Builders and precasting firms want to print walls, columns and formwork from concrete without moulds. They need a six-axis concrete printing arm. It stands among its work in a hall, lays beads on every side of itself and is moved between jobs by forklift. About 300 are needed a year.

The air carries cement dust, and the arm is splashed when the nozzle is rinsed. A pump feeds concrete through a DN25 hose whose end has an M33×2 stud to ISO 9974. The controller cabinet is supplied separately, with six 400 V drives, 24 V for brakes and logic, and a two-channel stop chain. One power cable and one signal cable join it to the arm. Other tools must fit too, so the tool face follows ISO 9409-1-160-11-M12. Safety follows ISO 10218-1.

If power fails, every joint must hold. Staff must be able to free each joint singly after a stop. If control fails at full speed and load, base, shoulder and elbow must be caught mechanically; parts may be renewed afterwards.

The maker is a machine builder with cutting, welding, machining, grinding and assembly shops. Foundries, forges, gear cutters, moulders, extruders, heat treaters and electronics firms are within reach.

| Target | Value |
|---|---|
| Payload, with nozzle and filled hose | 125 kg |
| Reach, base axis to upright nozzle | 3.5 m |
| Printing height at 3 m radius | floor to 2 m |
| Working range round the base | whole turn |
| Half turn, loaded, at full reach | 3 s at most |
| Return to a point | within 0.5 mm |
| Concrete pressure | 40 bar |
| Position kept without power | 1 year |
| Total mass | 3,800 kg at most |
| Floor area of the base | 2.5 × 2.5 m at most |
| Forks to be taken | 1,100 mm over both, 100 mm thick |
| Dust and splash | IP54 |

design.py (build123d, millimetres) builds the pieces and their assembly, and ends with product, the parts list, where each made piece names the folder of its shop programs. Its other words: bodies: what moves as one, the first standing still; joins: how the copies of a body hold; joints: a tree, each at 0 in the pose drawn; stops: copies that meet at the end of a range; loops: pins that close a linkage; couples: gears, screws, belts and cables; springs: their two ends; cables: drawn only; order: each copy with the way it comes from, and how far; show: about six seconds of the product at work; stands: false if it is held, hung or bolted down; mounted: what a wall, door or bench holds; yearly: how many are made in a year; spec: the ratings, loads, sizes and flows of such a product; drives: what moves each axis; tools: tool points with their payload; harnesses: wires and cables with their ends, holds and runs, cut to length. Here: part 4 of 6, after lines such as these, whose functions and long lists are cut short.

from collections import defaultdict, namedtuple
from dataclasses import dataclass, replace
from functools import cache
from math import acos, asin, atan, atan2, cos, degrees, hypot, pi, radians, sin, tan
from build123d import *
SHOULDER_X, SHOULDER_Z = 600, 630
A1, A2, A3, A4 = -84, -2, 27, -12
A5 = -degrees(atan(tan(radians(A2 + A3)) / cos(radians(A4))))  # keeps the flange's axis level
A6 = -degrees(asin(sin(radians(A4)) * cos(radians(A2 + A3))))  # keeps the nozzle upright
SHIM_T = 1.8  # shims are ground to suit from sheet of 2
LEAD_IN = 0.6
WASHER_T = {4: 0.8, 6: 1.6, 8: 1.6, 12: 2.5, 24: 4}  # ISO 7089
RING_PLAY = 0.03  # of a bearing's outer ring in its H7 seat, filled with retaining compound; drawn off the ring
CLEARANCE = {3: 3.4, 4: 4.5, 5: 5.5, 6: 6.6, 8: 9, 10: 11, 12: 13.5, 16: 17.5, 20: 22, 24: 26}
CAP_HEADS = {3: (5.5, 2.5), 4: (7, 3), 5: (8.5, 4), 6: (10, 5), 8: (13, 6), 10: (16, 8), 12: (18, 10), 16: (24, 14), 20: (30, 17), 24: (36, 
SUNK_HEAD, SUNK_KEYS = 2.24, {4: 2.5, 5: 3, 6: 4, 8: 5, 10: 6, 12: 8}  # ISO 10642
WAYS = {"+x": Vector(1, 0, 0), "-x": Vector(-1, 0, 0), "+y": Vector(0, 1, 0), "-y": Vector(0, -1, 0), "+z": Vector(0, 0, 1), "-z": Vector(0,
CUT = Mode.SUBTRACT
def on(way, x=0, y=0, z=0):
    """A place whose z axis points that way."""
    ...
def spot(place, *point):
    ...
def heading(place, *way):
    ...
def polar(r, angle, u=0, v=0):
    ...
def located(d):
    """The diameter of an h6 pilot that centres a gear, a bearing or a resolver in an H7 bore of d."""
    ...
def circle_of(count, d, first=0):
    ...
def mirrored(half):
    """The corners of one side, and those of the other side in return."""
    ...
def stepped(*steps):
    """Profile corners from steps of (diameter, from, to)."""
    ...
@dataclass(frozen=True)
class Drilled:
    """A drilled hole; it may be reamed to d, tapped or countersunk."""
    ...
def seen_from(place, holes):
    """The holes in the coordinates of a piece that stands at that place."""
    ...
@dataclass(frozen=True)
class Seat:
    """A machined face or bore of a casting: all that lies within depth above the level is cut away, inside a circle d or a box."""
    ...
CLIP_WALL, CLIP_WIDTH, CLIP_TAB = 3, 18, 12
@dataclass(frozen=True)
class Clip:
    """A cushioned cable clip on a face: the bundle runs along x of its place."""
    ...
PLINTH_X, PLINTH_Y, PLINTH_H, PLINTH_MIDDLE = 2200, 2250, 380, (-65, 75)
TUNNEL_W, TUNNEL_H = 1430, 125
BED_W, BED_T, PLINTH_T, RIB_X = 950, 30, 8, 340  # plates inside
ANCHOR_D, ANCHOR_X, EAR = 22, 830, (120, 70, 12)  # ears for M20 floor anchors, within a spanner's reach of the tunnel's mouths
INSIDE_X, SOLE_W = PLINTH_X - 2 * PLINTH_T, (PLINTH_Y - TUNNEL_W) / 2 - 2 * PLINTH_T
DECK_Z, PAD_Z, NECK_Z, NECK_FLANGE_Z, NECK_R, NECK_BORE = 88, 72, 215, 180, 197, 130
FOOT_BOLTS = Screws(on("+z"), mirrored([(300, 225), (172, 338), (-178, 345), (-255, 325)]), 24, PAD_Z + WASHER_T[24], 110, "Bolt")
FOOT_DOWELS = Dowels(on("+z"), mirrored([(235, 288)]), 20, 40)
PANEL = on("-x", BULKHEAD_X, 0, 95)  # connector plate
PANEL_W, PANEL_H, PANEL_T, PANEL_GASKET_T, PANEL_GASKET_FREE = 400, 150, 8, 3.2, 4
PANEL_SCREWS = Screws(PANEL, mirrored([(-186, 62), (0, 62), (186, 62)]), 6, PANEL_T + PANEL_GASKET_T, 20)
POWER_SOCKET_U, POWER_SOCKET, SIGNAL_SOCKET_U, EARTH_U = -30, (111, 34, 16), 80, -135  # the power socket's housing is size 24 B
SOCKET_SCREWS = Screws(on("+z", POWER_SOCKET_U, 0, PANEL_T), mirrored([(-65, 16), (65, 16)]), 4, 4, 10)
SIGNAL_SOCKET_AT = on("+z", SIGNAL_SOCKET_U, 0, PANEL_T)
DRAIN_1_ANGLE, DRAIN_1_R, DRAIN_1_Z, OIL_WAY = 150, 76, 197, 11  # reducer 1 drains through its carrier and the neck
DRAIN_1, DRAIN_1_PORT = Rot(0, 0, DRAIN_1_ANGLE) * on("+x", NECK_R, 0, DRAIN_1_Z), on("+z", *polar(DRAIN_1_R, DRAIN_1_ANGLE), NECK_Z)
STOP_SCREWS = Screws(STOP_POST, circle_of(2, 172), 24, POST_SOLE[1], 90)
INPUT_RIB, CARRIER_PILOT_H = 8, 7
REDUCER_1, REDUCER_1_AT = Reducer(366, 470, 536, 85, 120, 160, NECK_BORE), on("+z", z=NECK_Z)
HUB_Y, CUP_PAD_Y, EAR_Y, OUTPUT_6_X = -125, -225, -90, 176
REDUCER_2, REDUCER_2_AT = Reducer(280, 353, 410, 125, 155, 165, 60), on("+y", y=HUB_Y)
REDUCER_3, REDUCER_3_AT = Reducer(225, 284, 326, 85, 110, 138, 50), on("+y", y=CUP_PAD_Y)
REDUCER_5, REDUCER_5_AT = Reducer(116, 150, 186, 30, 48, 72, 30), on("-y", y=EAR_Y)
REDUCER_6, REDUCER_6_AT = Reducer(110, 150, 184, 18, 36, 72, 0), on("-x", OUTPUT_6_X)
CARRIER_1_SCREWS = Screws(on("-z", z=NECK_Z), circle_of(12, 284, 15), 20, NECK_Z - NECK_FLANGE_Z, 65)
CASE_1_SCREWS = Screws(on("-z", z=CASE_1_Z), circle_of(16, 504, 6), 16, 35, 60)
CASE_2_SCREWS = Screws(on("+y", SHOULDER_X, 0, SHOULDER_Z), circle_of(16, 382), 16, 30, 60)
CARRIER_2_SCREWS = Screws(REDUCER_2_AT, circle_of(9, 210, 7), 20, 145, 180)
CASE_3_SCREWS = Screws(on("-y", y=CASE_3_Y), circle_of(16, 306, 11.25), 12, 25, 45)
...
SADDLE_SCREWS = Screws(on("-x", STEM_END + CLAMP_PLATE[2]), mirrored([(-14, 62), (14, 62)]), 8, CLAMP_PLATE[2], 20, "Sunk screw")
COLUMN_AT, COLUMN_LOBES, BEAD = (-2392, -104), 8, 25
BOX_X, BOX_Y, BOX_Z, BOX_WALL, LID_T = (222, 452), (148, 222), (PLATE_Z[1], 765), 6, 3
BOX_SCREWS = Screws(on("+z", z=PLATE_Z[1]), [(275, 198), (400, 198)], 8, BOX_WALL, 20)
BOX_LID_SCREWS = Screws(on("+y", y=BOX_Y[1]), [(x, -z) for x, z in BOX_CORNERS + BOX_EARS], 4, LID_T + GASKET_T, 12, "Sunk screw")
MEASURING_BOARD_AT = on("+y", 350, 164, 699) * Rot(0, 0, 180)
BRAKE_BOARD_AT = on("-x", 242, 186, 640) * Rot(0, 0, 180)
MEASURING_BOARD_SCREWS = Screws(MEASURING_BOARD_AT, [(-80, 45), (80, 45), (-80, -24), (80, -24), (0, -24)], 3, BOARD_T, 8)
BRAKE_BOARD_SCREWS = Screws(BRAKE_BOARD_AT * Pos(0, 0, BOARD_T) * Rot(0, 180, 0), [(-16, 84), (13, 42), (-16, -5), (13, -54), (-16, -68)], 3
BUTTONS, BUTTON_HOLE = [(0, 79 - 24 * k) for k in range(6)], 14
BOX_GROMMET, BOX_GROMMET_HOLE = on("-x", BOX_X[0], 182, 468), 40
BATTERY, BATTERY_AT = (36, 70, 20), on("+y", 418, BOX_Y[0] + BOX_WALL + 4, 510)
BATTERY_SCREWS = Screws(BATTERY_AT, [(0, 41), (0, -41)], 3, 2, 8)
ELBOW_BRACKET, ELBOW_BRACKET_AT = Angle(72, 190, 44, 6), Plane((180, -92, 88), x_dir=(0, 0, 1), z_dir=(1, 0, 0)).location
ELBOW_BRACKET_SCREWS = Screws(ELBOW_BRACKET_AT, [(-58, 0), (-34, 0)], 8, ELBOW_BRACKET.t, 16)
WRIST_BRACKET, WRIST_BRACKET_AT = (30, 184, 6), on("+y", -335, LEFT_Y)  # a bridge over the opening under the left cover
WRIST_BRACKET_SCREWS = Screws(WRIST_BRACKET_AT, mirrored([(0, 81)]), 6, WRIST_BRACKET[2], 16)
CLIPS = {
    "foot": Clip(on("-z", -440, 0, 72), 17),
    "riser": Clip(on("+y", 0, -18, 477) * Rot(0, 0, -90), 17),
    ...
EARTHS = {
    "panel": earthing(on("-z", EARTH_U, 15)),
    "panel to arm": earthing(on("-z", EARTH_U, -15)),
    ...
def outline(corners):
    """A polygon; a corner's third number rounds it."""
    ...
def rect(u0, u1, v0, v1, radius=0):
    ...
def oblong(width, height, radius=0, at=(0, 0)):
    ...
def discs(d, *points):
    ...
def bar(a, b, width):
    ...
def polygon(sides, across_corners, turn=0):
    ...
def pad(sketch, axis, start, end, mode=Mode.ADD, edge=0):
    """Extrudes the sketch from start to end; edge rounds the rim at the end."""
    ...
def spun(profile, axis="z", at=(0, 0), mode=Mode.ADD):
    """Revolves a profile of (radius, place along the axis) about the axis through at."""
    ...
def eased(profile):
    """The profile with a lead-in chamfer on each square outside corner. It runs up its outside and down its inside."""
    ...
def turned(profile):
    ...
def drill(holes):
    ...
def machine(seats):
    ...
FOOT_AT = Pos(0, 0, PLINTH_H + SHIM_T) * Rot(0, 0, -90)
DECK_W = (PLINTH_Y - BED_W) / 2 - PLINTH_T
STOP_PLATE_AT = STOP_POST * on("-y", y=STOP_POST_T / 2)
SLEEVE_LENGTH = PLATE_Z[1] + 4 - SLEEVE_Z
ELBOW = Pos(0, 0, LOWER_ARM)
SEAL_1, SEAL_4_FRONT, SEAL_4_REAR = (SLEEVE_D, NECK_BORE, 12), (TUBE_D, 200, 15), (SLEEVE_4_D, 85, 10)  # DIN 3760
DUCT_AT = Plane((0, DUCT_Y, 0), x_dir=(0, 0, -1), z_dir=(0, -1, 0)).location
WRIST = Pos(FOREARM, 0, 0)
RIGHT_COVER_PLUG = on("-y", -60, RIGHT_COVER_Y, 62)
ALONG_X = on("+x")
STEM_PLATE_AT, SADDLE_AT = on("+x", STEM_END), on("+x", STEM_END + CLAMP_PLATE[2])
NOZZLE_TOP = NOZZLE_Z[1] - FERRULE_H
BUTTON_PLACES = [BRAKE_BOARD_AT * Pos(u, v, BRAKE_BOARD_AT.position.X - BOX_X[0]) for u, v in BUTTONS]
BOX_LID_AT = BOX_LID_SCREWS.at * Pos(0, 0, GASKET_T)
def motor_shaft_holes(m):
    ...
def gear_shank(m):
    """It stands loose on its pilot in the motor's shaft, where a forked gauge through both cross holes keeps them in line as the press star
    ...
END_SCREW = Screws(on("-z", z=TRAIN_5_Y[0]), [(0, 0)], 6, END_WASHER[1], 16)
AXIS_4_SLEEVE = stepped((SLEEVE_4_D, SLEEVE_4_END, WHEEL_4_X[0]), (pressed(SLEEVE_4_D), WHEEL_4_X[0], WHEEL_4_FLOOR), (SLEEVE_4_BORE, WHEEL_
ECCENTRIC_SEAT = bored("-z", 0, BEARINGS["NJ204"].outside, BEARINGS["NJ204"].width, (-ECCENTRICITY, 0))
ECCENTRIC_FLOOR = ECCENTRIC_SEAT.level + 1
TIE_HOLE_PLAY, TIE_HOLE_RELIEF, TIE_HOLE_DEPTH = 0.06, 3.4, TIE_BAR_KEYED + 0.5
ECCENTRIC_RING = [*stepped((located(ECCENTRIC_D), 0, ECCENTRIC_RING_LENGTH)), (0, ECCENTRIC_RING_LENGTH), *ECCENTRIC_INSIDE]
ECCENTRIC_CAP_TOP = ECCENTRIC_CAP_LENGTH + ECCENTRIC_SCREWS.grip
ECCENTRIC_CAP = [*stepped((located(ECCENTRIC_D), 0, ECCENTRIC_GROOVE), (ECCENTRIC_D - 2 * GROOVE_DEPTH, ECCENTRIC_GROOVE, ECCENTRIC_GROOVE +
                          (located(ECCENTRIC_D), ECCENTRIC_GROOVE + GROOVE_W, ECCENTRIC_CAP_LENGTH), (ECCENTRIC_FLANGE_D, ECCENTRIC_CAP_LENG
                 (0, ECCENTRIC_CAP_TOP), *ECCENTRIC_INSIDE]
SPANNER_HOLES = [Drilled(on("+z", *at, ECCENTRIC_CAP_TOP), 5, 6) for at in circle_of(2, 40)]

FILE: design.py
def tie_hole(less=0):
    """A D for the tie bar's end; a slot along its flat clears the corners."""
    d, width = TIE_BAR_D + TIE_HOLE_PLAY - less, TIE_HOLE_RELIEF - less
    flat = d / 2 - (TIE_BAR_D - TIE_BAR_FLAT) - ECCENTRICITY
    with BuildSketch() as sketch:
        add(discs(d, (-ECCENTRICITY, 0)))
        add(rect(flat, d, -d, d), mode=CUT)
        add(bar((flat - width / 2, -TIE_BAR_D / 2), (flat - width / 2, TIE_BAR_D / 2), width))
    return sketch.sketch


def make_eccentric_ring():
    with BuildPart() as p:
        turned(ECCENTRIC_RING)
        machine([ECCENTRIC_SEAT])
        pad(tie_hole(), "z", ECCENTRIC_FLOOR, ECCENTRIC_RING_LENGTH, CUT)
    return p.part


def clamp_slots(less=0):
    with BuildSketch() as sketch:
        for u, v in ECCENTRIC_SCREWS.points:
            with BuildLine(mode=Mode.PRIVATE) as middle:
                CenterArc((0, 0), ECCENTRIC_CIRCLE / 2, degrees(atan2(v, u)) - ECCENTRIC_SWING, 2 * ECCENTRIC_SWING)
            SlotArc(middle.edge(), CLEARANCE[ECCENTRIC_SCREWS.d] - less)
    return sketch.sketch


def make_eccentric_cap():
    with BuildPart() as p:
        turned(ECCENTRIC_CAP)
        machine([ECCENTRIC_SEAT])
        pad(tie_hole(), "z", ECCENTRIC_FLOOR, ECCENTRIC_FLOOR + TIE_HOLE_DEPTH, CUT)
        pad(clamp_slots(), "z", ECCENTRIC_CAP_LENGTH, ECCENTRIC_CAP_TOP, CUT)
        drill(SPANNER_HOLES)
    return p.part


TIE_BAR_Z = (GEAR_JOINT_X - ECCENTRIC_RING_X - ECCENTRIC_RING_LENGTH, ECCENTRIC_FLOOR + TIE_BAR_KEYED)
TIE_BAR_FLATS = [Seat("+x", TIE_BAR_FLAT - TIE_BAR_D / 2, box=(-20, 20, *sorted((end + inward * TIE_HOLE_DEPTH, end - inward * 20)), 6)) for end, inward in zip(TIE_BAR_Z, (1, -1))]


def make_tie_bar():
    with BuildPart() as p:
        pad(discs(TIE_BAR_D), "z", *TIE_BAR_Z)
        machine(TIE_BAR_FLATS)
    return p.part


def make_axis_4_sleeve():
    with BuildPart() as p:
        turned(AXIS_4_SLEEVE)
    return p.part


# Bought parts

def round_part(profile, holes=(), ease=True):
    with BuildPart() as p:
        spun(eased(profile) if ease else profile)
        if holes:
            drill(holes)
    return p.part


def ring(outside, bore, start, end, holes=()):
    return round_part(stepped((outside, start, end), (bore, end, start)), holes)


def socket_screw(profile, key, top, depth):
    with BuildPart() as p:
        spun(profile)
        pad(polygon(6, key / cos(pi / 6)), "z", top, top - depth, CUT)
    return p.part


def shank(d, length):
    return [(0, -length), (d / 2 - min(0.6, d / 10), -length), (d / 2, min(0.6, d / 10) - length)]


def make_screw(d, length):
    head, key = CAP_HEADS[d]
    return socket_screw([*shank(d, length), (d / 2, 0), (head / 2, 0), (head / 2, 0.9 * d), (0.44 * head, d), (0, d)], key, d, 0.55 * d)


def make_sunk_screw(d, length):
    return socket_screw([*shank(d, length), (d / 2, (1 - SUNK_HEAD) * d / 2), (SUNK_HEAD * d / 2, 0), (0, 0)], SUNK_KEYS[d], 0, 0.44 * d)


def make_button_screw(d, length):
    return socket_screw([*shank(d, length), (d / 2, 0), (0.875 * d, 0), (0.875 * d, 0.08 * d), (0.68 * d, 0.38 * d), (0.36 * d, 0.55 * d), (0, 0.55 * d)], 0.6 * d, 0.55 * d, 0.33 * d)


def make_bolt(d, length):
    with BuildPart() as p:
        spun([*shank(d, length), (d / 2, 0), (0, 0)])
        pad(polygon(6, 1.5 * d / cos(pi / 6)), "z", 0, 0.625 * d)
    return p.part


def make_dowel(d, length):
    return round_part([(0, 0), (0.4 * d, 0), (d / 2, d / 10), (d / 2, length - d / 10), (0.4 * d, length), (0, length)])


def make_oil_plug():
    return socket_screw([*shank(PLUG_THREAD, PLUG_LENGTH), (PLUG_THREAD / 2, 0), (0, 0)], 8, 0, 5)


def make_grease_nipple():
    d, _, length = NIPPLE_THREAD
    with BuildPart() as p:
        spun([*shank(d, length), (d / 2, 0), (2.4, 3), (2.4, 6), (3.25, 7.2), (2, 10), (0, 10)])
        pad(polygon(6, 9 / cos(pi / 6)), "z", 0, 3)
    return p.part


def bearing_ring(name, outer):
    """One ring of a bearing; its rolling elements, or its ball, are the rib on the inner ring."""
    b = BEARINGS[name]
    race, gap, start, end = b.bore + 0.32 * (b.outside - b.bore), 0.04 * outer, b.set_back * outer, b.width - b.set_back * outer
    split_line = stepped((race + gap, start, b.width / 4 - gap / 2), (race + 3 + gap, b.width / 4 - gap / 2, 0.75 * b.width + gap / 2), (race + gap, 0.75 * b.width + gap / 2, end))
    r, corner = ((b.outside - RING_PLAY) / 2, -LEAD_IN) if outer else (b.bore / 2, LEAD_IN)
    return round_part([(r + corner, start), (r, start + LEAD_IN), (r, end - LEAD_IN), (r + corner, end), *split_line[::-1]], ease=False)


def separable_ring(name, outer):
    """One ring of an NJ bearing. The rollers stay in the outer ring; the inner ring has one rib, at z = 0, and slides in under them."""
    b = BEARINGS[name]
    race, rib, rib_width = SEPARABLE[name]
    if outer:
        rollers = rib_width + ROLLER_PLAY / 2
        return round_part(stepped((b.outside - RING_PLAY, 0, b.width), (race + ROLLER_PLAY, b.width, rollers), (rib + 2, rollers, 0)))
    return round_part(stepped((rib, 0, rib_width), (race, rib_width, b.width), (b.bore, b.width, 0)))


def wave_washer(w):
    """It hangs from z = 0 by its crests."""
    rise, count = (WAVE_ROOM + WAVE_SQUEEZE - w.t) / 2, 8 * w.waves
    with BuildPart() as p:
        with BuildLine(mode=Mode.PRIVATE) as rims:
            for d in (w.outside, w.bore):
                Spline(*[(*at, rise * (cos(2 * pi * w.waves * k / count) - 1)) for k, at in enumerate(circle_of(count, d))], periodic=True)
        add(Solid.extrude(Face.make_surface_from_curves(*rims.edges()), (0, 0, -w.t)))
    return p.part


def lip_seal(bore, outside, width):  # its lip is drawn as it lies on the shaft
    r, rim = bore / 2, outside / 2 + 0.1
    return round_part([(r + 0.6, 0), (rim, 0), (rim, width), (rim - 2, width), (rim - 2, 2), (r + 2.5, 2), (r + 2.5, width - 1), (r, width - 1), (r, width / 2)], ease=False)


def make_rod_wiper():  # its lip is drawn as it lies on the rod
    r, rim, lip = ROD_D / 2, BUSH_D / 2 + 0.05, WIPER_H + WIPER_LIP
    return round_part([(r + 1, 0), (rim, 0), (rim, WIPER_H), (r + 2.5, WIPER_H), (r + 1, lip), (r, lip), (r, lip - 2), (r + 1, WIPER_H - 2)], ease=False)


def o_ring(d):
    with BuildPart() as p:
        Torus(d / 2 - 2.5 + CORD / 2, CORD / 2)
    return p.part


def main_bearing(r, gap, start, end):
    """The line on which a reducer's case turns on its carrier."""
    a, b = 0.3 * r.length - gap / 2, 0.7 * r.length + gap / 2
    return stepped((r.carrier + gap, start, a), (r.carrier + 14 + gap, a, b), (r.carrier + gap, b, end))


def reducer_case(r, holes):
    start = 7
    nose = [(r.carrier / 2 + 5, start), (r.body / 2 - 12, 42), (r.body / 2, 72), (r.body / 2, r.flange_from)] if r is REDUCER_1 else stepped((located(r.body), start, r.flange_from))
    return round_part([*nose, *stepped((r.flange, r.flange_from, r.flange_to), (located(r.body), r.flange_to, r.length)), *main_bearing(r, 0.06, start, r.length)[::-1]], holes)


def reducer_carrier(r, holes, top, bore, floor, through=0):
    """The groove at the floor of its bore is the input shaft's bearing."""
    pilot = stepped((located(r.pilot), -CARRIER_PILOT_H, 0)) * bool(r.pilot)
    inside = stepped((bore, top, floor + INPUT_RIB + 0.1), (bore + INPUT_RIB, floor + INPUT_RIB + 0.1, floor))
    return round_part([(through / 2, -CARRIER_PILOT_H * bool(r.pilot)), *pilot, *main_bearing(r, 0, 0, top), *inside, (through / 2, floor)], holes)


def input_gear(m, length):
    nose = -m.stub_length
    return round_part([(0, nose - length), *stepped((m.shank + 6, nose - length, nose)), *gear_shank(m)], motor_shaft_holes(m)[:1])


UNIT_HOLES = {
    "Reducer 1 case": seen_from(REDUCER_1_AT, CASE_1_SCREWS.clear),
    "Reducer 1 carrier": seen_from(REDUCER_1_AT, [*CARRIER_1_SCREWS.tapped, *SLEEVE_SCREWS.tapped, Drilled(DRAIN_1_PORT * Rot(180, 0, 0), OIL_WAY, 90)]),
    "Reducer 1 input": seen_from(REDUCER_1_AT, WHEEL_1_SCREWS.tapped),
    "Reducer 2 case": seen_from(SHOULDER * REDUCER_2_AT, CASE_2_SCREWS.clear), "Reducer 2 carrier": seen_from(REDUCER_2_AT, CARRIER_2_SCREWS.clear),
    "Reducer 3 case": seen_from(REDUCER_3_AT, CASE_3_SCREWS.clear), "Reducer 3 carrier": seen_from(REDUCER_3_AT, CARRIER_3_SCREWS.tapped),
    "Reducer 5 case": seen_from(REDUCER_5_AT, CASE_5_SCREWS.clear), "Reducer 5 carrier": seen_from(REDUCER_5_AT, CARRIER_5_SCREWS.clear + CARRIER_5_DOWELS.above),
    "Reducer 5 input": END_SCREW.tapped,
    "Reducer 6 case": seen_from(REDUCER_6_AT, CASE_6_SCREWS.clear), "Reducer 6 carrier": seen_from(REDUCER_6_AT, CARRIER_6_SCREWS.tapped + CARRIER_6_DOWELS.below),
    **{f"{m.size} brake": m.brake_screws.clear + m.resolver_screws.tapped for m in (LARGE, SMALL)}}


def make_reducer_1_input():
    top = WHEEL_1_Z - NECK_Z
    return round_part(stepped((164 + INPUT_RIB, 90, 90 + INPUT_RIB), (164, 90 + INPUT_RIB, top), (located(WHEEL_1_BORE), top, top + 8), (SLEEVE_D + 4, top + 8, 90)), UNIT_HOLES["Reducer 1 input"])


def make_reducer_5_input():
    end = EAR_Y - 20
    with BuildPart() as p:
        turned([(0, TRAIN_5_Y[0]), *stepped((INPUT_5_D, *TRAIN_5_Y), (32, TRAIN_5_Y[1], end - INPUT_RIB), (32 + INPUT_RIB, end - INPUT_RIB, end)), (0, end)])
        pad(rect(0, INPUT_5_D / 2 + KEY_H - KEY_DEPTH, -KEY_W / 2, KEY_W / 2), "z", TRAIN_5_Y[0] + 2, TRAIN_5_Y[0] + 2 + KEY_LENGTH)
        drill(END_SCREW.tapped)
    return p.part


def stator(m):
    (start, end), bore = m.stack, m.rotor + 2 * AIR_GAP
    return round_part(stepped((m.stator - 12, start - WINDING, start), (m.stator - 0.06, start, end), (m.stator - 12, end, end + WINDING),
                              (bore + 4, end + WINDING, end), (bore, end, start), (bore + 4, start, start - WINDING)))


def brake_disc(m, gap, start, end):
    return stepped((m.brake_seat + 10 + gap, start, m.brake_z + 7 - gap / 4), (m.brake - 26 + gap, m.brake_z + 7 - gap / 4, m.brake_z + 13 + gap / 4),
                   (m.brake_seat + 10 + gap, m.brake_z + 13 + gap / 4, end))


def brake(m):
    start, recess = m.brake_z - PILOT_H, m.resolver_z - PILOT_H - 0.5
    return round_part([*stepped((located(m.shield_bore), start, m.brake_z), (m.brake, m.brake_z, m.resolver_z), (RESOLVER_PILOT, m.resolver_z, recess)),
                       *brake_disc(m, 1, start, recess)[::-1]], UNIT_HOLES[f"{m.size} brake"])


def brake_hub(m):
    outside = brake_disc(m, 0, m.brake_z + 2, m.resolver_z - 4)
    return round_part([*outside, *stepped((m.brake_seat, outside[-1][1], outside[0][1]))])


def make_resolver_stator():
    return round_part(stepped((located(RESOLVER_PILOT), -PILOT_H, 0), (54, 0, 3), (RESOLVER_D, 3, RESOLVER_H), (RESOLVER_ROTOR + 1, RESOLVER_H, 3), (30, 3, -PILOT_H)),
                      seen_from(SMALL.resolver_screws.at, SMALL.resolver_screws.clear))


def flanged_socket(body):
    with BuildPart() as p:
        turned([(0, -SOCKET_TAIL), *stepped((SOCKET_HOLE - 0.2, -SOCKET_TAIL, 0)), *body])
        pad(oblong(SOCKET_FLANGE, SOCKET_FLANGE, 3), "z", 0, SOCKET_FLANGE_SCREWS.grip)
        drill(SOCKET_FLANGE_SCREWS.clear)
    return p.part


def make_straight_socket():
    return flanged_socket([*stepped((23, 0, SOCKET_H), (20, SOCKET_H, 4), (15, 4, SOCKET_H - 1)), (0, SOCKET_H - 1)])


def make_angled_socket():
    with BuildPart() as p:
        add(flanged_socket([*stepped((SOCKET_D + 2, 0, ANGLED_H + 13)), (0, ANGLED_H + 13)]))
        pad(discs(18, (0, ANGLED_H)), "x", 0, ANGLED_REACH - 5)  # the neck passes between the flange's screws
        pad(discs(23, (0, ANGLED_H)), "x", ANGLED_REACH - 5, ANGLED_REACH)
        pad(discs(20, (0, ANGLED_H)), "x", ANGLED_REACH - 4, ANGLED_REACH, CUT)
        pad(discs(15, (0, ANGLED_H)), "x", 0, ANGLED_REACH - 1)
    return p.part


def make_feedthrough():
    return round_part([(0, -SOCKET_TAIL), *stepped((SOCKET_HOLE + 0.1, -SOCKET_TAIL, 0), (SOCKET_D, 0, FEEDTHROUGH_H)), (0, FEEDTHROUGH_H)])


def make_power_socket():
    with BuildPart() as p:
        pad(oblong(140, 43, 4), "z", 0, SOCKET_SCREWS.grip)
        pad(oblong(*POWER_SOCKET[:2], 3), "z", -POWER_SOCKET[2], 28)
        pad(oblong(POWER_SOCKET[0] - 8, POWER_SOCKET[1] - 6, 2), "z", 16, 28, CUT)
        pad(discs(CLEARANCE[4], *SOCKET_SCREWS.points), "z", 0, SOCKET_SCREWS.grip, CUT)
    return p.part


def eared_block(size, screws):
    with BuildPart() as p:
        pad(oblong(*size[:2], 2), "z", 0, size[2])
        pad(bar(*screws.points, 3 * screws.d), "z", 0, screws.grip)
        pad(discs(CLEARANCE[screws.d], *screws.points), "z", 0, screws.grip, CUT)
    return p.part


def make_cable_clip(d):
    middle = (0, d / 2 + CLIP_WALL)
    with BuildPart() as p:
        pad(discs(d + 2 * CLIP_WALL - 0.4, middle), "x", -CLIP_WIDTH / 2, CLIP_WIDTH / 2)
        pad(rect(-CLIP_WIDTH / 2, CLIP_WIDTH / 2, -3, d / 2 + CLIP_TAB + 8), "z", 0, CLIP_WALL)
        pad(discs(d + 0.2, middle), "x", -CLIP_WIDTH, CLIP_WIDTH, CUT)
        drill(Clip(on("+z"), d).screw.clear)
    return p.part


def grommet(hole, wall, bore):
    return round_part(stepped((hole + 6, -wall - 3, -wall), (hole, -wall, 0), (hole + 8, 0, 4), (bore, 4, -wall - 3)))


def make_button_cap():
    """Its bead holds it in the wall. Its plunger stands 1.2 off the switch, more than the casting varies, so that no brake is held open."""
    return round_part([(BUTTON_HOLE / 2 - 0.5, -BOX_WALL - 2.5), (BUTTON_HOLE / 2 + 0.8, -BOX_WALL), *stepped((BUTTON_HOLE, -BOX_WALL, 0)), (9, 0), (9, 2), (5, 5), (0, 5), (0, -4.2),
                       *stepped((5, -4.2, 2), (9, 2, -BOX_WALL - 2.5))])


def stop_buffer(size):
    half, t, screws = (size.outer - size.inner) / 2, BUFFER_ANGLE_T, buffer_screws(size)
    with BuildPart() as p:
        pad(rect(-half, half, t - size.width, t), "x", 0, size.height, edge=3)
        pad(outline(mirrored([(0, half - 2), (-24, half - 2, 8)])), "z", 0, t)
        drill(screws.clear)
    return p.part


def make_wrist_damper():
    with BuildPart() as p:
        pad(oblong(*DAMPER[:2], 6), "z", 0, DAMPER_SCREWS[0].grip)
        pad(rect(-DAMPER[0] / 2 + 2, DAMPER[0] / 2 - 2, -12, DAMPER[1] / 2 - 2, 6), "z", DAMPER_SCREWS[0].grip, DAMPER[2], edge=4)
        pad(discs(CLEARANCE[8], *DAMPER_SCREWS[0].points), "z", 0, DAMPER[2], CUT)
    return p.part


def make_key():
    with BuildPart() as p:
        pad(bar((0, (KEY_W - KEY_LENGTH) / 2), (0, (KEY_LENGTH - KEY_W) / 2), KEY_W), "x", 0, KEY_H)
    return p.part



FRAME_AT = FOOT_AT * Rot(0, 0, A1)
ARM_AT = FRAME_AT * SHOULDER * Rot(0, A2, 0)
HOUSING_AT = ARM_AT * ELBOW * Rot(0, A3, 0)
FOREARM_AT = HOUSING_AT * Pos(0, *AXIS_4) * Rot(A4, 0, 0)
WRIST_AT = FOREARM_AT * WRIST
TILT_AT = WRIST_AT * Rot(0, A5, 0)
TOOL_AT = TILT_AT * Rot(A6, 0, 0)
TRUNNION_POINT, EYE_POINT = spot(FRAME_AT, TRUNNION[0], BALANCER_Y, TRUNNION[1]), spot(ARM_AT, CRANK[0], BALANCER_Y, CRANK[1])
BALANCER_AT = Plane(TRUNNION_POINT, x_dir=heading(FRAME_AT, 0, 1, 0).cross(EYE_POINT - TRUNNION_POINT), z_dir=EYE_POINT - TRUNNION_POINT).location
ROD_AT = BALANCER_AT * Pos(0, 0, STROKE_IN_POSE)

# Copies, bodies, joins and the order of assembly

PLACES, BODIES, JOINS = defaultdict(list), defaultdict(list), []


class Bench:
    """A group that is put together by itself. Places are given in the frame of the link that is being built."""

    def __init__(self, name, frame, body):
        self.name, self.frame, self.body, self.steps = name, frame, body, []

    def link(self, frame, body):
        self.frame, self.body = frame, body

    def enter(self, piece, place, body):
        PLACES[piece].append(place)
        BODIES[body].append(f"{piece}-{len(PLACES[piece])}")
        return BODIES[body][-1]

    def step(self, copies, place, way, travel):
        self.steps.append({"put": copies, "from": heading(place, *WAYS[way]), "travel": travel})

    def fit(self, piece, place=Location(), way="+z", travel=100, body=None, **joins):
        """Puts one copy, or one at each of several places, from that side of its own axes; joins names what holds it, by the kind of join."""
        places = [self.frame * at for at in (place if isinstance(place, list) else [place])]
        copies = [self.enter(piece, at, body or self.body) for at in places]
        JOINS.extend([copy, other, kind] for kind, others in joins.items() for other in ([others] if isinstance(others, str) else others) for copy in copies)
        self.step(copies, places[0], way, travel)
        return copies[0]

    def unit(self, way, travel, *parts):
        """The parts of a bought unit, each as (piece, place in the product, body)."""
        copies = [self.enter(*part) for part in parts]
        self.step(copies, parts[0][1], way, travel)
        return copies

    def bearing(self, name, place, way, travel, shaft, housing, floats=False):
        """shaft and housing: the copy that the inner ring is pressed on and the outer bonded in, unless it floats, each with its body."""
        inner, outer = self.unit(way, travel, (f"Bearing {name} inner", self.frame * place, shaft[1]), (f"Bearing {name} outer", self.frame * place, housing[1]))
        JOINS.extend([[inner, shaft[0], "press"]] * bool(shaft[0]) + [[outer, housing[0], "glue"]] * (not floats))

    def screw(self, s, under=Location(), singly=False, washers=False, deep=2):
        places = [under * at for at in s.places]
        if washers:
            self.fit(f"Washer M{s.d}", places, travel=s.length)
            places = [at * Pos(0, 0, WASHER_T[s.d]) for at in places]
        for batch in places if singly else [places]:
            self.fit(f"{s.kind} M{s.d}x{s.length}", batch, travel=s.length + deep)

    def dowel(self, dowels, into, way="+z"):
        solid = len(dowels.points) - dowels.coiled
        for kind, places in (("Dowel", dowels.places[:solid]), ("Spring pin", dowels.places[solid:])):
            if places:
                self.fit(f"{kind} {dowels.d}x{dowels.length}", places, way, dowels.length, press=into)

    def clip(self, *names):
        for name in names:
            clip = CLIPS[name]
            HOLDS[name] = {"by": self.fit(f"Cable clip {clip.d}", clip.at, travel=10), "at": spot(self.frame * clip.middle), "along": heading(self.frame * clip.at, 1, 0, 0)}
            self.screw(clip.screw)

    def grommet(self, name, piece, place, wall):
        HOLDS[name] = {"by": self.fit(piece, place, travel=20), "at": spot(self.frame * place, 0, 0, -wall / 2), "along": heading(self.frame * place, 0, 0, 1)}

    def earth(self, copy, *names):
        for name in names:
            EARTHED[name] = copy, self.frame * EARTHS[name].at
            self.fit("Lock washer", EARTHS[name].at, travel=10)
            self.screw(EARTHS[name])

    def mount(self, group, way, travel, under=Location()):
        self.steps.append({"group": group.name, "steps": group.steps})
        self.step(["@" + group.name], self.frame * under, way, travel)


def coming(piece):
    """The name that the piece's next copy will have."""
    return f"{piece}-{len(PLACES[piece]) + 1}"


def meshed(turn, gear, toward, mate):
    """The turn at which a mate, lying that way from a gear with the given turn, meshes with it."""
    return (toward + 180 + 180 / mate.teeth + (toward - turn) * gear.teeth / mate.teeth) % (360 / mate.teeth)


HOLDS, EARTHED, MOTORS = {}, {}, {}
SLOW_TURN = meshed(A4, WHEEL_4, SLOW_ANGLE, SLOW_PINION)
FAST_TURN = meshed(SLOW_TURN, SLOW_WHEEL, FAST_ANGLE, FAST_PINION)
IDLER_TURNS = [meshed(0, WHEEL_5, 180, IDLER), meshed(meshed(0, WHEEL_5, 180, IDLER), IDLER, 180, IDLER)]


def fit_motor(bench, axis, m, place, gear, turn=0):
    frame, body, turning, size = bench.frame * place, bench.body, f"rotor {axis}", m.size
    motor, rotor = Bench(f"motor {axis}", frame, body), Bench(turning, frame * Rot(0, 0, turn), turning)
    housing = motor.fit(f"{size} motor housing")
    winding = motor.fit(f"{size} stator", way="-z", travel=130, glue=housing)
    shield = motor.fit(f"{size} motor shield", travel=110, press=housing)
    motor.fit(f"{size} wave washer", Pos(0, 0, m.shield_floor), "-z", 200)
    shaft = rotor.fit(f"{size} motor shaft")
    magnets = rotor.fit(f"{size} rotor", way="-z", travel=170, press=shaft)
    rotor.bearing(m.front_bearing, Pos(0, 0, FRONT_BEARING_Z), "-z", 70, (shaft, turning), (coming(f"{size} motor flange"), body))
    flange = rotor.fit(f"{size} motor flange", Rot(0, 0, -turn), "-z", body=body)
    rotor.fit(f"{size} shaft seal", on("-z", z=m.seal[2] - m.spigot_length), travel=50, body=body, press=flange)
    # No press works through a bearing: the shaft stands with its collar on a tube for the gear, lies with its nose in a vee for the pin,
    # and stands on the gear's end for the rear bearing, the brake's hub and the resolver.
    rotor.fit(gear, way="-z", travel=40, press=shaft)
    rotor.fit(f"{size} cross pin", m.cross_pin, travel=50, press=shaft)
    rotor.bearing(m.rear_bearing, Pos(0, 0, m.shield_z), "+z", 100, (shaft, turning), (shield, body), floats=True)
    motor.mount(rotor, "-z", 260)
    motor.screw(m.flange_screws)
    motor.fit(f"{size} O ring", Pos(0, 0, 2.5 + GROOVE_W / 2 - m.spigot_length), "-z", 40)
    magnet, hub = motor.unit("+z", 90, (f"{size} brake", frame, body), (f"{size} brake hub", frame, turning))
    motor.screw(m.brake_screws)
    resolver, resolver_rotor = motor.unit("+z", 60, *[(f"Resolver {part}", frame * Pos(0, 0, m.resolver_z), on_body) for part, on_body in (("stator", body), ("rotor", turning))])
    motor.screw(m.resolver_screws, deep=m.rear - m.resolver_z)
    JOINS.extend([[hub, shaft, "press"], [resolver_rotor, shaft, "press"]])
    earth = coming("Screw M4x8")
    motor.screw(m.earth_screw, washers=True)
    kind, swing, mouth = MOTOR_SOCKETS[axis]
    sockets = {}
    for use, at in m.sockets.items():
        if kind == "Feedthrough":
            sockets[use] = motor.fit(kind, at * Rot(0, 0, swing), travel=20, press=housing)
        else:
            sockets[use] = motor.fit(kind.format(use), at * Rot(0, 0, swing), travel=20)
            motor.screw(SOCKET_FLANGE_SCREWS, at)
    lid = motor.fit(f"{size} motor lid", m.lid_screws.at)
    motor.screw(m.lid_screws)
    if axis == 6:
        motor.fit("Lead cover", place.inverse(), "+y", 30)
        motor.screw(LEAD_COVER_SCREWS, place.inverse())
    bench.mount(motor, "+z", 300 if axis == 3 else 120, place)
    bench.screw(m.mounting(place), washers=True)
    MOTORS[axis] = {"size": m, "frame": frame, "body": body, "stator": winding, "rotor": magnets, "brake": magnet, "resolver": resolver, "sockets": sockets,
                    "shield": shield, "earth": earth, "mouths": {use: frame * at * Rot(0, 0, swing) * mouth for use, at in m.sockets.items()}}


def build_plinth():
    b = Bench("plinth", Pos(*PLINTH_MIDDLE), "base")
    turns = [Rot(0, 0, 0), Rot(0, 0, 180)]
    bed = b.fit("Plinth bed", Pos(0, 0, PLINTH_H - BED_T))
    ribs = [b.fit("Plinth rib", Pos(-PLINTH_MIDDLE[0], 0) * turn * on("+x", RIB_X + 40), "-y", weld=bed) for turn in turns]
    edges = [bed]
    for turn in turns:
        deck = b.fit("Plinth deck", turn * Pos(0, -(BED_W + DECK_W) / 2, PLINTH_H - PLINTH_T), weld=bed)
        web = b.fit("Plinth web", turn * on("-y", y=-TUNNEL_W / 2), "-y", 400, weld=[deck, *ribs])
        end = b.fit("Plinth end", turn * on("-y", y=PLINTH_T - PLINTH_Y / 2), weld=deck)
        b.fit("Plinth sole", turn * Pos(0, -(PLINTH_Y + TUNNEL_W) / 4), "-z", weld=[web, end])
        b.fit("Plinth ear", [turn * Pos(x, -TUNNEL_W / 2) for x in (-ANCHOR_X, ANCHOR_X)], "-z", weld=web)
        edges += [deck, web, end]
    b.fit("Plinth side", turns[0] * on("+x", INSIDE_X / 2), weld=edges)
    b.fit("Plinth side", turns[1] * on("+x", INSIDE_X / 2), weld=edges)
    return b

def build_base():
    gear = Bench("reducer 1", FRAME_AT, "input 1")
    gear.unit("+z", 100, ("Reducer 1 case", FRAME_AT * REDUCER_1_AT, "frame"), ("Reducer 1 carrier", FOOT_AT * REDUCER_1_AT, "base"), ("Reducer 1 input", FRAME_AT * REDUCER_1_AT, "input 1"))
    gear.fit("Axis 1 wheel")
    gear.screw(WHEEL_1_SCREWS)
    b = Bench("arm", FRAME_AT, "frame")
    frame = b.fit("Frame")
    b.fit("Sleeve seal", on("-z", z=GEAR_ROOF_Z + SEAL_1[2]), travel=140, press=frame)
    b.mount(gear, "-z", 130)
    b.screw(CASE_1_SCREWS)
    for at in (FILLER_1, LEVEL_1):
        b.fit("Oil plug", at, travel=20)
    for stop in STOPS_2:
        b.fit("Shoulder buffer", stop.at, "+x", 30)
        b.screw(buffer_screws(stop.size), stop.at)
    b.earth(frame, "frame")
    b.link(FRAME_AT * Pos(*DOG_AT), "stop dog")
    b.fit("Stop dog", way="-z")
    b.fit("Dog washer", DOG_SCREW.at)
    b.screw(DOG_SCREW)
    b.link(FRAME_AT, "frame")
    b.fit("Support seal", on("-y", SHOULDER_X, SUPPORT_SEAL_Y, SHOULDER_Z), travel=60, press=frame)
    b.link(FOOT_AT, "base")
    b.fit("Foot", way="-z")
    b.screw(CARRIER_1_SCREWS)
    b.fit("Oil plug", DRAIN_1, travel=20)
    sleeve = Bench("cable sleeve", FOOT_AT * Pos(0, 0, SLEEVE_Z), "base")
    sleeve.fit("Cable sleeve")
    sleeve.fit("Sleeve O ring", Pos(0, 0, SLEEVE_GROOVE + GROOVE_W / 2), travel=SLEEVE_LENGTH)
    b.mount(sleeve, "-z", 450)
    b.screw(SLEEVE_SCREWS)
    return b


def build_panel():
    b = Bench("connector panel", FOOT_AT * PANEL * Pos(0, 0, PANEL_GASKET_T), "base")
    b.fit("Connector plate")
    b.fit("Power socket", SOCKET_SCREWS.at)
    b.screw(SOCKET_SCREWS)
    b.fit("Signal socket", SIGNAL_SOCKET_AT)
    b.screw(SOCKET_FLANGE_SCREWS, SIGNAL_SOCKET_AT)
    b.earth("Connector plate-1", "panel", "panel to arm", "panel to foot")
    return b


def build_lower_arm():
    b = Bench("lower arm", ARM_AT, "lower arm")
    arm = b.fit("Lower arm")
    for stop in STOPS_3:
        b.fit("Elbow buffer", stop.at)
        b.screw(buffer_screws(stop.size), stop.at)
    b.earth(arm, "lower arm")
    return b


def build_balancer():
    guide = Bench("rod guide", BALANCER_AT, "balancer")
    sleeve = guide.fit("Rod guide")
    guide.fit("Guide bush", Pos(0, 0, GUIDE_Z[0]), "-z", press=sleeve)
    guide.fit("Guide bush", Pos(0, 0, FRONT_BUSH_Z), press=sleeve)
    guide.fit("Grease nipple", NIPPLE_AT, travel=20)
    slider = Bench("spring guide", BALANCER_AT * Pos(0, 0, SPRING_GUIDE_Z), "spring guide")
    hub = slider.fit("Spring guide")
    for way in ("+z", "-z"):
        slider.fit("Guide bush", on(way), press=hub)
    piston = Bench("piston", ROD_AT, "rod")
    piston.fit("Piston rod")
    piston.fit("Piston", Pos(0, 0, SPRING_SEATS[0]), "-z")
    piston.screw(PISTON_SCREWS)
    b = Bench("balancer", BALANCER_AT, "balancer")
    housing = b.fit("Balancer housing")
    b.fit("Oil plug", BARREL_PLUGS, travel=20)
    b.fit("Breather", BREATHER, travel=20)
    b.mount(guide, "+z", 230)
    b.screw(GUIDE_SCREWS)
    for seat, behind, _ in PACKS:
        for name, spring in SPRINGS.items():
            b.fit(name, Pos(0, 0, seat + spring.step), "-z", 750)
        if behind == slider.body:
            b.mount(slider, "-z", 300)
    b.mount(piston, "-z", 1350)
    b.fit("Balancer cap", way="-z", travel=520)
    b.screw(BARREL_SCREWS)
    b.fit("Oil plug", JACK_PLUGS, travel=20)
    b.fit("Rod wiper", Pos(0, 0, GUIDE_Z[1] - WIPER_H), press=sleeve)
    b.link(ROD_AT, "rod")
    b.fit("Rod stud", Pos(0, 0, ROD_END + STUD[2] / 2))
    eye_at = Plane((0, 0, ROD_END + EYE_NECK), x_dir=(0, 0, 1), z_dir=(0, 1, 0)).location
    eye = b.fit("Rod eye", eye_at * Pos(0, 0, -EYE_T / 2), "+x")
    b.bearing("22210", eye_at * Pos(0, 0, -BEARINGS["22210"].width / 2), "+z", 50, (None, "lower arm"), (eye, "rod"))  # it slides onto its pin, between spacers
    b.fit("Eye cap", eye_at * Pos(0, 0, EYE_T / 2))
    b.screw(EYE_CAP_SCREWS, eye_at * Pos(0, 0, -EYE_T / 2))
    b.link(ARM_AT, "lower arm")
    for way, side in (("+y", 1), ("-y", -1)):
        b.fit("Eye spacer", on(way, CRANK[0], BALANCER_Y + side * BEARINGS["22210"].width / 2, CRANK[1]))
    for k, at in enumerate(BRACKETS, 1):
        side = Bench(f"trunnion bracket {k}", FRAME_AT * at, "frame")
        block = side.fit("Trunnion bracket")
        side.bearing("GE50", on("+y", y=TRUNNION_BOSS - BRACKET_Y), "-z", 50, (housing, "balancer"), (block, "frame"))
        b.link(FRAME_AT * at, "frame")
        b.mount(side, "+y", 70)
    return b


def build_gear_shaft(name, at, turn, seat, span, way):
    body = f"{name} shaft 4"
    b = Bench(body, HOUSING_AT * on("+x", 0, *at) * Rot(0, 0, turn), body)
    shaft = b.fit(f"Axis 4 {name} shaft")
    b.fit("Key", Pos(seat / 2 - KEY_DEPTH, 0, sum(span) / 2), "+x", 30)
    b.fit(f"Axis 4 {name} wheel", way=way, press=shaft)
    for shoulder in (on("+z", z=ECCENTRIC_RING_X), on("-z", z=GEAR_JOINT_X)):  # rib first, while the shaft's other end stands on the anvil
        b.fit("Bearing NJ204 inner", shoulder, travel=20, press=shaft)
    return b


def build_eccentric(part, name, at):
    b = Bench(f"{name} eccentric {part}", HOUSING_AT * at, "arm housing")
    eccentric = b.fit(f"Eccentric {part}")
    b.fit("Bearing NJ204 outer", Pos(-ECCENTRICITY, 0), "-z", 20, glue=eccentric)
    return b


def build_upper_arm():
    b = Bench("upper arm", HOUSING_AT, "arm housing")
    housing, tube, along = (b.fit("Arm housing"), "arm housing"), ("Tube shaft-1", "forearm"), on("+x", 0, *AXIS_4)
    b.fit("Oil plug", GEARBOX_PLUGS, travel=20)
    for at in (FILLER, DRAIN_4, *ELBOW_PLUGS):
        b.fit("Oil plug", at, travel=20)
    for at, (name, _, _) in zip(FRONT_ECCENTRICS, GEAR_SHAFTS):
        b.mount(build_eccentric("ring", name, at), "-x", 100)
    b.bearing("32928", along * Pos(0, 0, MOUTH_X - BEARINGS["32928"].width), "+z", 70, tube, housing)
    seal_ring = b.fit("Seal ring", SEAL_RING_SCREWS.at)
    b.screw(SEAL_RING_SCREWS)
    b.fit("Front tube seal", on("-x", MOUTH_X + SEAL_RING_T, *AXIS_4), "-z", press=seal_ring)
    b.link(FOREARM_AT, "forearm")
    b.fit("Tube shaft", way="+x", travel=450)
    b.bearing("32922", on("+x", GEAR_FLOOR_X), "-z", 120, tube, housing)
    b.fit("Axis 4 shim", WHEEL_4_SCREWS.at)
    wheel = b.fit("Axis 4 wheel", ALONG_X, "-z")
    b.screw(WHEEL_4_SCREWS)
    b.fit("Axis 4 sleeve", ALONG_X, "-z", press=wheel)
    b.link(HOUSING_AT, "arm housing")
    b.mount(build_gear_shaft("fast", FAST_AT, FAST_TURN, FAST_SEAT, FAST_WHEEL_X, "+z"), "-x", 140)
    b.mount(build_gear_shaft("slow", SLOW_AT, SLOW_TURN, SLOW_SEAT, SLOW_WHEEL_X, "-z"), "-x", 140)
    b.dowel(GEAR_COVER_DOWELS, housing[0], "-z")
    lid = Bench("gear cover", HOUSING_AT, "arm housing")
    cover = lid.fit("Gear cover")
    lid.fit("Rear tube seal", along * Pos(0, 0, GEAR_JOINT_X - SEAL_4_REAR[2]), press=cover)
    b.mount(lid, "-x", 60)
    b.screw(GEAR_COVER_SCREWS)
    for at, (name, _, _) in zip(REAR_ECCENTRICS, GEAR_SHAFTS):
        b.fit("Tie bar", at * Pos(-ECCENTRICITY, 0), travel=130)
        cap = build_eccentric("cap", name, at)
        cap.fit("Eccentric O ring", Pos(0, 0, ECCENTRIC_GROOVE + GROOVE_W / 2), "-z", 40)
        b.mount(cap, "-x", 50)
    for at in reversed(REAR_ECCENTRICS):  # each mesh is set, and its cap clamped
        b.screw(ECCENTRIC_SCREWS, at, washers=True)
    fit_motor(b, 4, SMALL, MOTOR_4_AT, "Axis 4 pinion", meshed(FAST_TURN, FAST_WHEEL, MOTOR_4_ANGLE, PINION_4))
    b.fit("Striker", STRIKER_AT * Rot(0, 0, NOSE_ANGLE), press=housing[0])
    b.unit("-z", 150, ("Reducer 3 case", HOUSING_AT * REDUCER_3_AT, "arm housing"), ("Reducer 3 carrier", ARM_AT * ELBOW * REDUCER_3_AT, "lower arm"))
    b.screw(CASE_3_SCREWS)
    fit_motor(b, 3, LARGE, MOTOR_3_AT, "Reducer 3 input")
    b.fit("Elbow cable bracket", ELBOW_BRACKET_AT, travel=20)
    b.screw(ELBOW_BRACKET_SCREWS)
    return b


def build_hand():
    b = Bench("hand", TILT_AT, "tilt body")
    b.dowel(CARRIER_5_DOWELS, b.fit("Tilt body"))
    b.unit("-z", 60, ("Reducer 6 case", TILT_AT * REDUCER_6_AT, "tilt body"), ("Reducer 6 carrier", TOOL_AT * REDUCER_6_AT, "tool"))
    b.screw(CASE_6_SCREWS)
    fit_motor(b, 6, SMALL, MOTOR_6_AT, "Reducer 6 input")
    for at in TILT_PLUGS:
        b.fit("Oil plug", at, travel=20)
    b.link(TOOL_AT, "tool")
    b.dowel(CARRIER_6_DOWELS, "Reducer 6 carrier-1")
    b.fit("Tool flange", ALONG_X)
    b.screw(CARRIER_6_SCREWS)
    return b


def build_wrist():
    train = Bench("axis 5 train", WRIST_AT, "forearm")
    train.fit("Gear plate", GEAR_PLATE_AT)
    fit_motor(train, 5, SMALL, MOTOR_5_AT, "Axis 5 pinion", meshed(IDLER_TURNS[1], IDLER, 180, PINION_5))
    for k, (x, turn) in enumerate(zip(IDLERS_X, IDLER_TURNS), 1):
        pin = train.fit("Idler pin", on("+y", x), "-z")
        train.screw(IDLER_SCREWS, on("+y", x))
        idler = Bench(f"idler {k}", WRIST_AT * on("+y", x) * Rot(0, 0, turn), f"idler {k}")
        wheel = idler.fit("Axis 5 idler")
        idler.bearing("3204", Pos(0, 0, TRAIN_5_Y[0]), "-z", 30, (pin, "forearm"), (wheel, idler.body))
        train.mount(idler, "-y", 40)
        train.fit("End washer", on("+y", x) * END_SCREW.at)
        train.screw(END_SCREW, on("+y", x))
    b = Bench("wrist", WRIST_AT, "forearm")
    housing = b.fit("Wrist housing")
    for at, screws in zip(DAMPER_PLACES, DAMPER_SCREWS):
        b.fit("Wrist damper", at, travel=30)
        b.screw(screws)
    b.mount(build_hand(), "+x", 360)
    b.unit("+z", 70, ("Reducer 5 case", WRIST_AT * REDUCER_5_AT, "forearm"), ("Reducer 5 carrier", TILT_AT * REDUCER_5_AT, "tilt body"), ("Reducer 5 input", WRIST_AT * on("+y"), "input 5"))
    b.screw(CASE_5_SCREWS)
    b.link(TILT_AT, "tilt body")
    b.screw(CARRIER_5_SCREWS)
    support = Bench("tilt support", TILT_AT, "tilt body")  # the pin stands on its flange under the press
    pin = support.fit("Tilt pin", TILT_PIN_SCREWS.at)
    support.bearing("6012", on("+y", y=TILT_BEARING_Y), "-z", 50, (pin, "tilt body"), (housing, "forearm"))
    b.mount(support, "+y", 50)
    b.screw(TILT_PIN_SCREWS)
    b.fit("Tilt pin liner", TILT_PIN_SCREWS.at, press=["Tilt pin-1", "Lead cover-1"])
    b.link(WRIST_AT, "forearm")
    b.dowel(GEAR_PLATE_DOWELS, housing)
    b.mount(train, "-y", 330)
    b.screw(GEAR_PLATE_SCREWS)
    b.link(WRIST_AT, "input 5")
    b.fit("Axis 5 wheel", on("+y"), "-z")
    b.fit("End washer", on("+y") * END_SCREW.at)
    b.screw(END_SCREW, on("+y"))
    b.link(WRIST_AT, "forearm")
    b.fit("Right wrist cover", way="-y")
    b.screw(RIGHT_COVER_SCREWS)
    b.fit("Oil plug", RIGHT_COVER_PLUG)
    for at in WRIST_PLUGS:
        b.fit("Blanking plug", at, travel=30, press=housing)
    for (_, use), at in COUPLERS.items():
        b.fit(f"Wrist {use} coupler", at)
        b.screw(COUPLER_SCREWS, at)
    b.fit("Wrist cable bracket", WRIST_BRACKET_AT)
    b.screw(WRIST_BRACKET_SCREWS)
    return b


def build_board_box(b):
    b.fit("Board box", way="+y", travel=200)
    b.screw(BOX_SCREWS)
    b.fit("Button cap", BUTTON_PLACES, travel=15)
    b.fit("Brake release board", BRAKE_BOARD_AT, "-z", 20)
    b.screw(BRAKE_BOARD_SCREWS)
    b.fit("Measuring board", MEASURING_BOARD_AT)
    b.screw(MEASURING_BOARD_SCREWS)
    b.fit("Battery", BATTERY_AT)
    b.screw(BATTERY_SCREWS)


def build_tool():
    stem = Bench("tool holder", TOOL_AT, "tool")
    adapter = stem.fit("Tool adapter", ALONG_X)
    stem.fit("Stem plate", STEM_PLATE_AT, weld=stem.fit("Tool stem", ALONG_X, weld=adapter))
    nozzle = Bench("nozzle", TOOL_AT, "tool")
    nozzle.fit("Nozzle", Pos(NOZZLE_X, 0), "+x", weld=nozzle.fit("Nozzle saddle", SADDLE_AT))
    return stem, nozzle


def build_arm():
    """The arm is built and wired on a stand, where the foot is open from below."""
    b = build_base()
    b.fit("Stop post", STOP_PLATE_AT, "-z", 150)
    b.screw(STOP_SCREWS)
    b.link(FRAME_AT, "frame")
    fit_motor(b, 1, LARGE, MOTOR_1_AT, "Axis 1 pinion", meshed(0, WHEEL_1, MOTOR_1_ANGLE, PINION_1) + 90)
    b.mount(build_lower_arm(), "+z", 600)
    b.unit("+z", 160, ("Reducer 2 case", FRAME_AT * SHOULDER * REDUCER_2_AT, "frame"), ("Reducer 2 carrier", ARM_AT * REDUCER_2_AT, "lower arm"))
    b.screw(CASE_2_SCREWS)
    b.link(ARM_AT, "lower arm")
    b.screw(CARRIER_2_SCREWS)
    shaft = b.fit("Support shaft", SUPPORT_SCREWS.at, travel=110)
    b.screw(SUPPORT_SCREWS)
    b.bearing("NJ1020", on("+y", y=SUPPORT_BEARING_Y), "-z", 50, (shaft, "lower arm"), ("Frame-1", "frame"))
    b.link(FRAME_AT, "frame")
    cap = Bench("support cap", FRAME_AT * SUPPORT_CAP_SCREWS.at, "frame")
    cap.fit("Support seal", on("-z", z=10), press=cap.fit("Support cap"))
    b.mount(cap, "-y", 100)
    b.screw(SUPPORT_CAP_SCREWS)
    b.link(FRAME_AT * SHOULDER, "frame")
    b.dowel(SHOULDER_COVER_DOWELS, "Frame-1")
    b.fit("Shoulder cover", way="+y", travel=60)
    b.screw(SHOULDER_COVER_SCREWS, singly=True)
    for step, (x, _) in zip(b.steps[-len(SHOULDER_COVER_SCREWS.points):], SHOULDER_COVER_SCREWS.points):
        if x < -150:  # the rear screws are lowered between wall and arm
            drawn_back = step.pop("from") * step.pop("travel")
            step["path"] = [drawn_back, heading(b.frame, -1, 0, 1).normalized() * 800]
    b.fit("Oil plug", COVER_PLUGS, travel=20)
    b.fit("Oil plug", DRAIN_2, travel=20)
    fit_motor(b, 2, LARGE, MOTOR_2_AT, "Reducer 2 input")
    b.link(FRAME_AT, "frame")
    b.mount(build_balancer(), "-x", 900)
    for at in BRACKETS:
        b.screw(BRACKET_SCREWS, at)
    b.link(ARM_AT, "lower arm")
    b.fit("Eye pin", EYE_PIN_AT, travel=340)
    b.screw(EYE_PIN_SCREWS)
    b.link(ARM_AT * ELBOW, "lower arm")
    b.mount(build_upper_arm(), "+y", 120)
    b.screw(CARRIER_3_SCREWS)
    b.link(FOREARM_AT, "forearm")
    b.dowel(COLLAR_DOWEL, "Tube shaft-1")
    extender = b.fit("Extender", way="+x")
    b.screw(COLLAR_SCREWS, singly=True)
    b.dowel(WRIST_DOWEL, extender)
    b.mount(build_wrist(), "+x", 150)
    b.screw(WRIST_SCREWS, singly=True)
    b.fit("Side duct", DUCT_AT, "-z")
    b.screw(DUCT_SCREWS)
    b.link(FRAME_AT, "frame")
    build_board_box(b)
    b.link(FOOT_AT, "base")
    b.fit("Connector gasket", PANEL, travel=120)
    b.mount(build_panel(), "-x", 130)
    b.screw(PANEL_SCREWS)
    close_harness(b)
    return b


def close_harness(b):
    """The harness is drawn in with bare contacts; then its clips, split grommets and covers are closed round it."""
    b.clip("foot")
    b.link(FRAME_AT, "frame")
    b.clip("riser", "wall", "floor", "shoulder", "box")
    b.fit("Box grommet", BOX_GROMMET, travel=15)
    b.fit("Box gasket", BOX_LID_SCREWS.at, travel=10)
    b.fit("Box lid", BOX_LID_AT, travel=10)
    b.screw(BOX_LID_SCREWS)
    b.link(ARM_AT, "lower arm")
    b.clip("cheek", "head")
    b.fit("Head lid", HEAD_LID_SCREWS.at, travel=20)
    b.screw(HEAD_LID_SCREWS)
    b.grommet("lid", "Head grommet", HEAD_LID_SCREWS.at * Pos(0, 0, HEAD_LID_SCREWS.grip), HEAD_LID_SCREWS.grip)
    b.link(HOUSING_AT, "arm housing")
    b.clip("elbow", "barrel", "gearbox")
    b.grommet("rear", "Rear grommet", REAR_GROMMET, REAR_GROMMET_WALL)
    b.link(WRIST_AT, "forearm")
    b.clip("wrist", "loop")
    b.link(TILT_AT, "tilt body")
    b.clip("tilt pin")
    b.link(WRIST_AT, "forearm")
    cover = Bench("left cover", WRIST_AT, "forearm")
    cover.fit("Left wrist cover")
    cover.fit("Wrist gasket", LEFT_COVER_SCREWS.at * Pos(0, 0, WRIST_GROOVE_DEPTH - WRIST_GASKET), "-z", 20)
    b.mount(cover, "+y", 100)
    b.screw(LEFT_COVER_SCREWS)

def build_robot():
    b = build_plinth()
    b.link(FOOT_AT, "base")
    b.dowel(FOOT_DOWELS, "Plinth bed-1")
    b.fit("Foot shim", [Pos(*at, -SHIM_T) for at in FOOT_BOLTS.points])
    b.mount(build_arm(), "+z", 100)
    for at in FOOT_BOLTS.points:
        b.fit("Washer M24", Pos(*at, PAD_Z), travel=100)
    b.screw(FOOT_BOLTS, singly=True)
    b.earth("Foot-1", "foot", "foot to plinth")
    b.earth("Plinth bed-1", "plinth")
    b.link(TOOL_AT, "tool")
    holder, nozzle = build_tool()
    b.dowel(TOOL_DOWEL, "Tool flange-1")
    b.mount(holder, "+x", 50)
    b.screw(TOOL_SCREWS)
    b.mount(nozzle, "+x", 50)
    b.screw(SADDLE_SCREWS)
    b.fit("Hose end", Pos(NOZZLE_X, 0, NOZZLE_TOP))
    b.link(Location(), "base")
    b.fit("Printed column", Pos(*COLUMN_AT), "-x", 600)
    return b.steps


ORDER = build_robot()


# Wiring

# What crosses a joint is loose fine-stranded cores and thin screened pairs, greased, in a sleeve. They bear 540 degrees of twist a metre and more;
# the stretches that lie along axes 1 and 2 ask for 450. Axis 5 twists nothing: the leads of motor 6 are clipped to the tilt pin, and cross to a clip
# on the wrist's cheek in a flat spiral round the axis, which winds and unwinds under the left cover.
LINK_NETS, BRAKE_SUPPLY = ["+24V", "GND", "LINK_A", "LINK_B", "GND"], ["+24V_BRAKES", "GND", "RELEASE"]
PHASE_AMPS, PHASE_MM2, BRAKE_AMPS = {LARGE: 17, SMALL: 6}, {LARGE: 4, SMALL: 1}, {LARGE: 0.8, SMALL: 0.5}  # at rated torque, 1.65 N m an ampere
PAIR, EARTH_WIRE = {"kind": "2x0.14 screened twisted PTFE robot cable", "d": 2.6}, "4 mm2 green-yellow PTFE flex"
PLUGS, COUPLER_PLUGS = {"power": "M23 6", "signal": "M23 12"}, {"power": "Mini-Fit 2x4", "signal": "Micro-Fit 2x6"}
COUPLER_PINS = {1: 1, 2: 2, 6: 5, 3: 6, 4: 4, 5: 8}  # an empty column parts the brake from the phases
Core = namedtuple("Core", "pin net wire amps")


def signal_nets(axis):
    """A signal plug, from pin 1: three pairs, each followed by its screen, and the thermistor."""
    return ["EXCITE_A", "EXCITE_B", "GND", f"SIN{axis}", "GND", "GND", f"COS{axis}", "GND", "GND", f"PTC{axis}", "GND"]


def motor_cores(axis):
    m, nets = MOTORS[axis]["size"], signal_nets(axis)
    thick = f"{PHASE_MM2[m]} mm2 {{}} PTFE flex 1000 V"
    return {"winding": [Core(pin, f"{phase}{axis}", thick.format(colour), PHASE_AMPS[m]) for pin, phase, colour in ((1, "U", "black"), (2, "V", "brown"), (6, "W", "grey"))],
            "earth": [Core(3, "PE", thick.format("green-yellow"), 0)],
            "brake": [Core(pin, net, f"AWG20 {colour} PTFE flex 1000 V", BRAKE_AMPS[m]) for pin, net, colour in ((4, f"BRAKE{axis}", "red"), (5, "GND", "blue"))],
            "thermistor": [Core(pin, nets[pin - 1], "AWG24 white PTFE flex 1000 V", 0.01) for pin in (10, 11)],
            "resolver": [Core(pin, nets[pin - 1], colour, 0.05) for pin, colour in enumerate(["white", "brown", "screen"] * 3, 1)]}


def resolver_pairs(axis, start, end):
    cores = [[c.net, str(c.pin), str(c.pin), c.wire, c.amps] for c in motor_cores(axis)["resolver"]]
    return [{**PAIR, "from": start, "to": end, "cores": cores[k:k + 3]} for k in (0, 3, 6)]


def terminal(copy, by, place, **more):
    return {"on": copy, "by": by, "at": spot(place), "out": heading(place, 0, 0, 1), "row": heading(place, 1, 0, 0), **more}


def run(start, length, end, frame=Location(), *points, cover="light grey sleeve"):
    via = [start, length, *[spot(frame, *point) for point in points], end]
    return {"via": via, "cover": cover} if cover else via


def earth_end(name):
    copy, place = EARTHED[name]
    return terminal(copy, "ring M6", place * on("+x") * Rot(0, 0, 90))


def motor_leads(axis, motor):
    """The leads that winding, brake and resolver come with, and the housing's earth. They are drawn out through the sockets' holes, soldered and sleeved,
    and fold back as the sockets are pushed straight in. Thermistor and resolver have a socket to themselves."""
    m, frame, cores = motor["size"], motor["frame"], motor_cores(axis)
    coil_end, (u, v), (x, y) = m.stack[1] + WINDING, m.lead_holes["power"], m.lead_holes["signal"]
    ways = {  # socket, far end, length in the large and in the small motor, and the way there
        "winding": ("power", terminal(motor["stator"], "lead", frame * Pos(*polar(m.stator / 2 - 14, 70), coil_end) * Rot(0, 0, 70)), (100, 70)),
        "thermistor": ("signal", terminal(motor["stator"], "lead", frame * Pos(*polar(m.stator / 2 - 14, -70), coil_end) * Rot(0, 0, -70)), (100, 75)),
        "earth": ("power", terminal(motor["shield"], "ring M4", frame * m.earth_screw.at * on("+x") * Rot(0, 0, 90)), (145, 100),
                  (u - 1, v + 2, m.shield_z - 4), (u - 1, v + 2, m.brake_z + 4), (*polar(m.wire_way + 1, 40), m.brake_z + 14)),
        "brake": ("power", terminal(motor["brake"], "lead", frame * Pos(m.brake / 2 - 8, 0, m.resolver_z) * Rot(0, 0, 90)), (130, 105),
                  (u, v - 2, m.shield_z - 4), (u, v - 2, m.resolver_z), (u - 6, v / 2, m.resolver_z + 11)),
        "resolver": ("signal", terminal(motor["resolver"], "lead", frame * Rot(0, 0, -20) * on("+x", RESOLVER_D / 2, 0, m.resolver_z + RESOLVER_H - 3)), (160, 115),
                     (x, y, m.shield_z - 4), (x, y, m.resolver_z), (x - 5, y + 2, m.resolver_z + 13))}
    harnesses = []
    for name, (use, end, lengths, *points) in ways.items():
        leads, count = [c for c in cores[name] if c.wire != "screen"], int(PLUGS[use].split()[1])
        tail = frame * m.sockets[use] * on("-z", z=-SOCKET_TAIL)
        socket = terminal(motor["sockets"][use], "solder", tail, pins={str(c.pin): spot(tail, *circle_of(count, SOCKET_PINS)[c.pin - 1]) for c in leads})
        harnesses.append({
            "name": f"Motor {axis} {name} leads", "after": motor["earth"] if name == "earth" else end["on"], "ends": {"socket": socket, name: end},
            "runs": [run("socket", lengths[m is SMALL], name, frame, *points, cover=None)],
            "wires": [[c.net, f"socket.{c.pin}", f"{name}.{k}", f"AWG26 {c.wire} PTFE" if name == "resolver" else c.wire, c.amps] for k, c in enumerate(leads, 1)]})
    return harnesses


def coupler_end(axis, use, way):
    mouth = WRIST_AT * COUPLERS[axis, use] * on(way, WAYS[way].X * COUPLER[0] / 2, 0, COUPLER[2] / 2)
    return terminal(f"Wrist {use} coupler-{axis - 4}", COUPLER_PLUGS[use], mouth, keyed="coded housings", fitted_in_place=True)


def motor_end(axis, use):
    if (axis, use) in COUPLERS:
        return coupler_end(axis, use, "-x")
    return terminal(MOTORS[axis]["sockets"][use], PLUGS[use], MOTORS[axis]["mouths"][use], fitted_in_place=True)


def feedthrough_end(motor, use):
    return terminal(motor["sockets"][use], "lead", motor["mouths"][use], pitch=2 if use == "power" else 1)


def pigtail(axis, use, length, *points):
    motor, cores = MOTORS[axis], motor_cores(axis)
    singles = cores["winding"] + cores["earth"] + cores["brake"] if use == "power" else cores["thermistor"]
    return {
        "name": f"Motor {axis} {use} pigtail", "after": "Wrist cable bracket-1",
        "ends": {"coupler": coupler_end(axis, use, "+x"), "motor": feedthrough_end(motor, use)},
        "runs": [run("coupler", length, "motor", WRIST_AT, *points)],
        "wires": [[c.net, f"coupler.{COUPLER_PINS.get(c.pin, c.pin)}", f"motor.{c.pin}", c.wire, c.amps] for c in singles],
        "cables": resolver_pairs(axis, "coupler", "motor") * (use == "signal")}
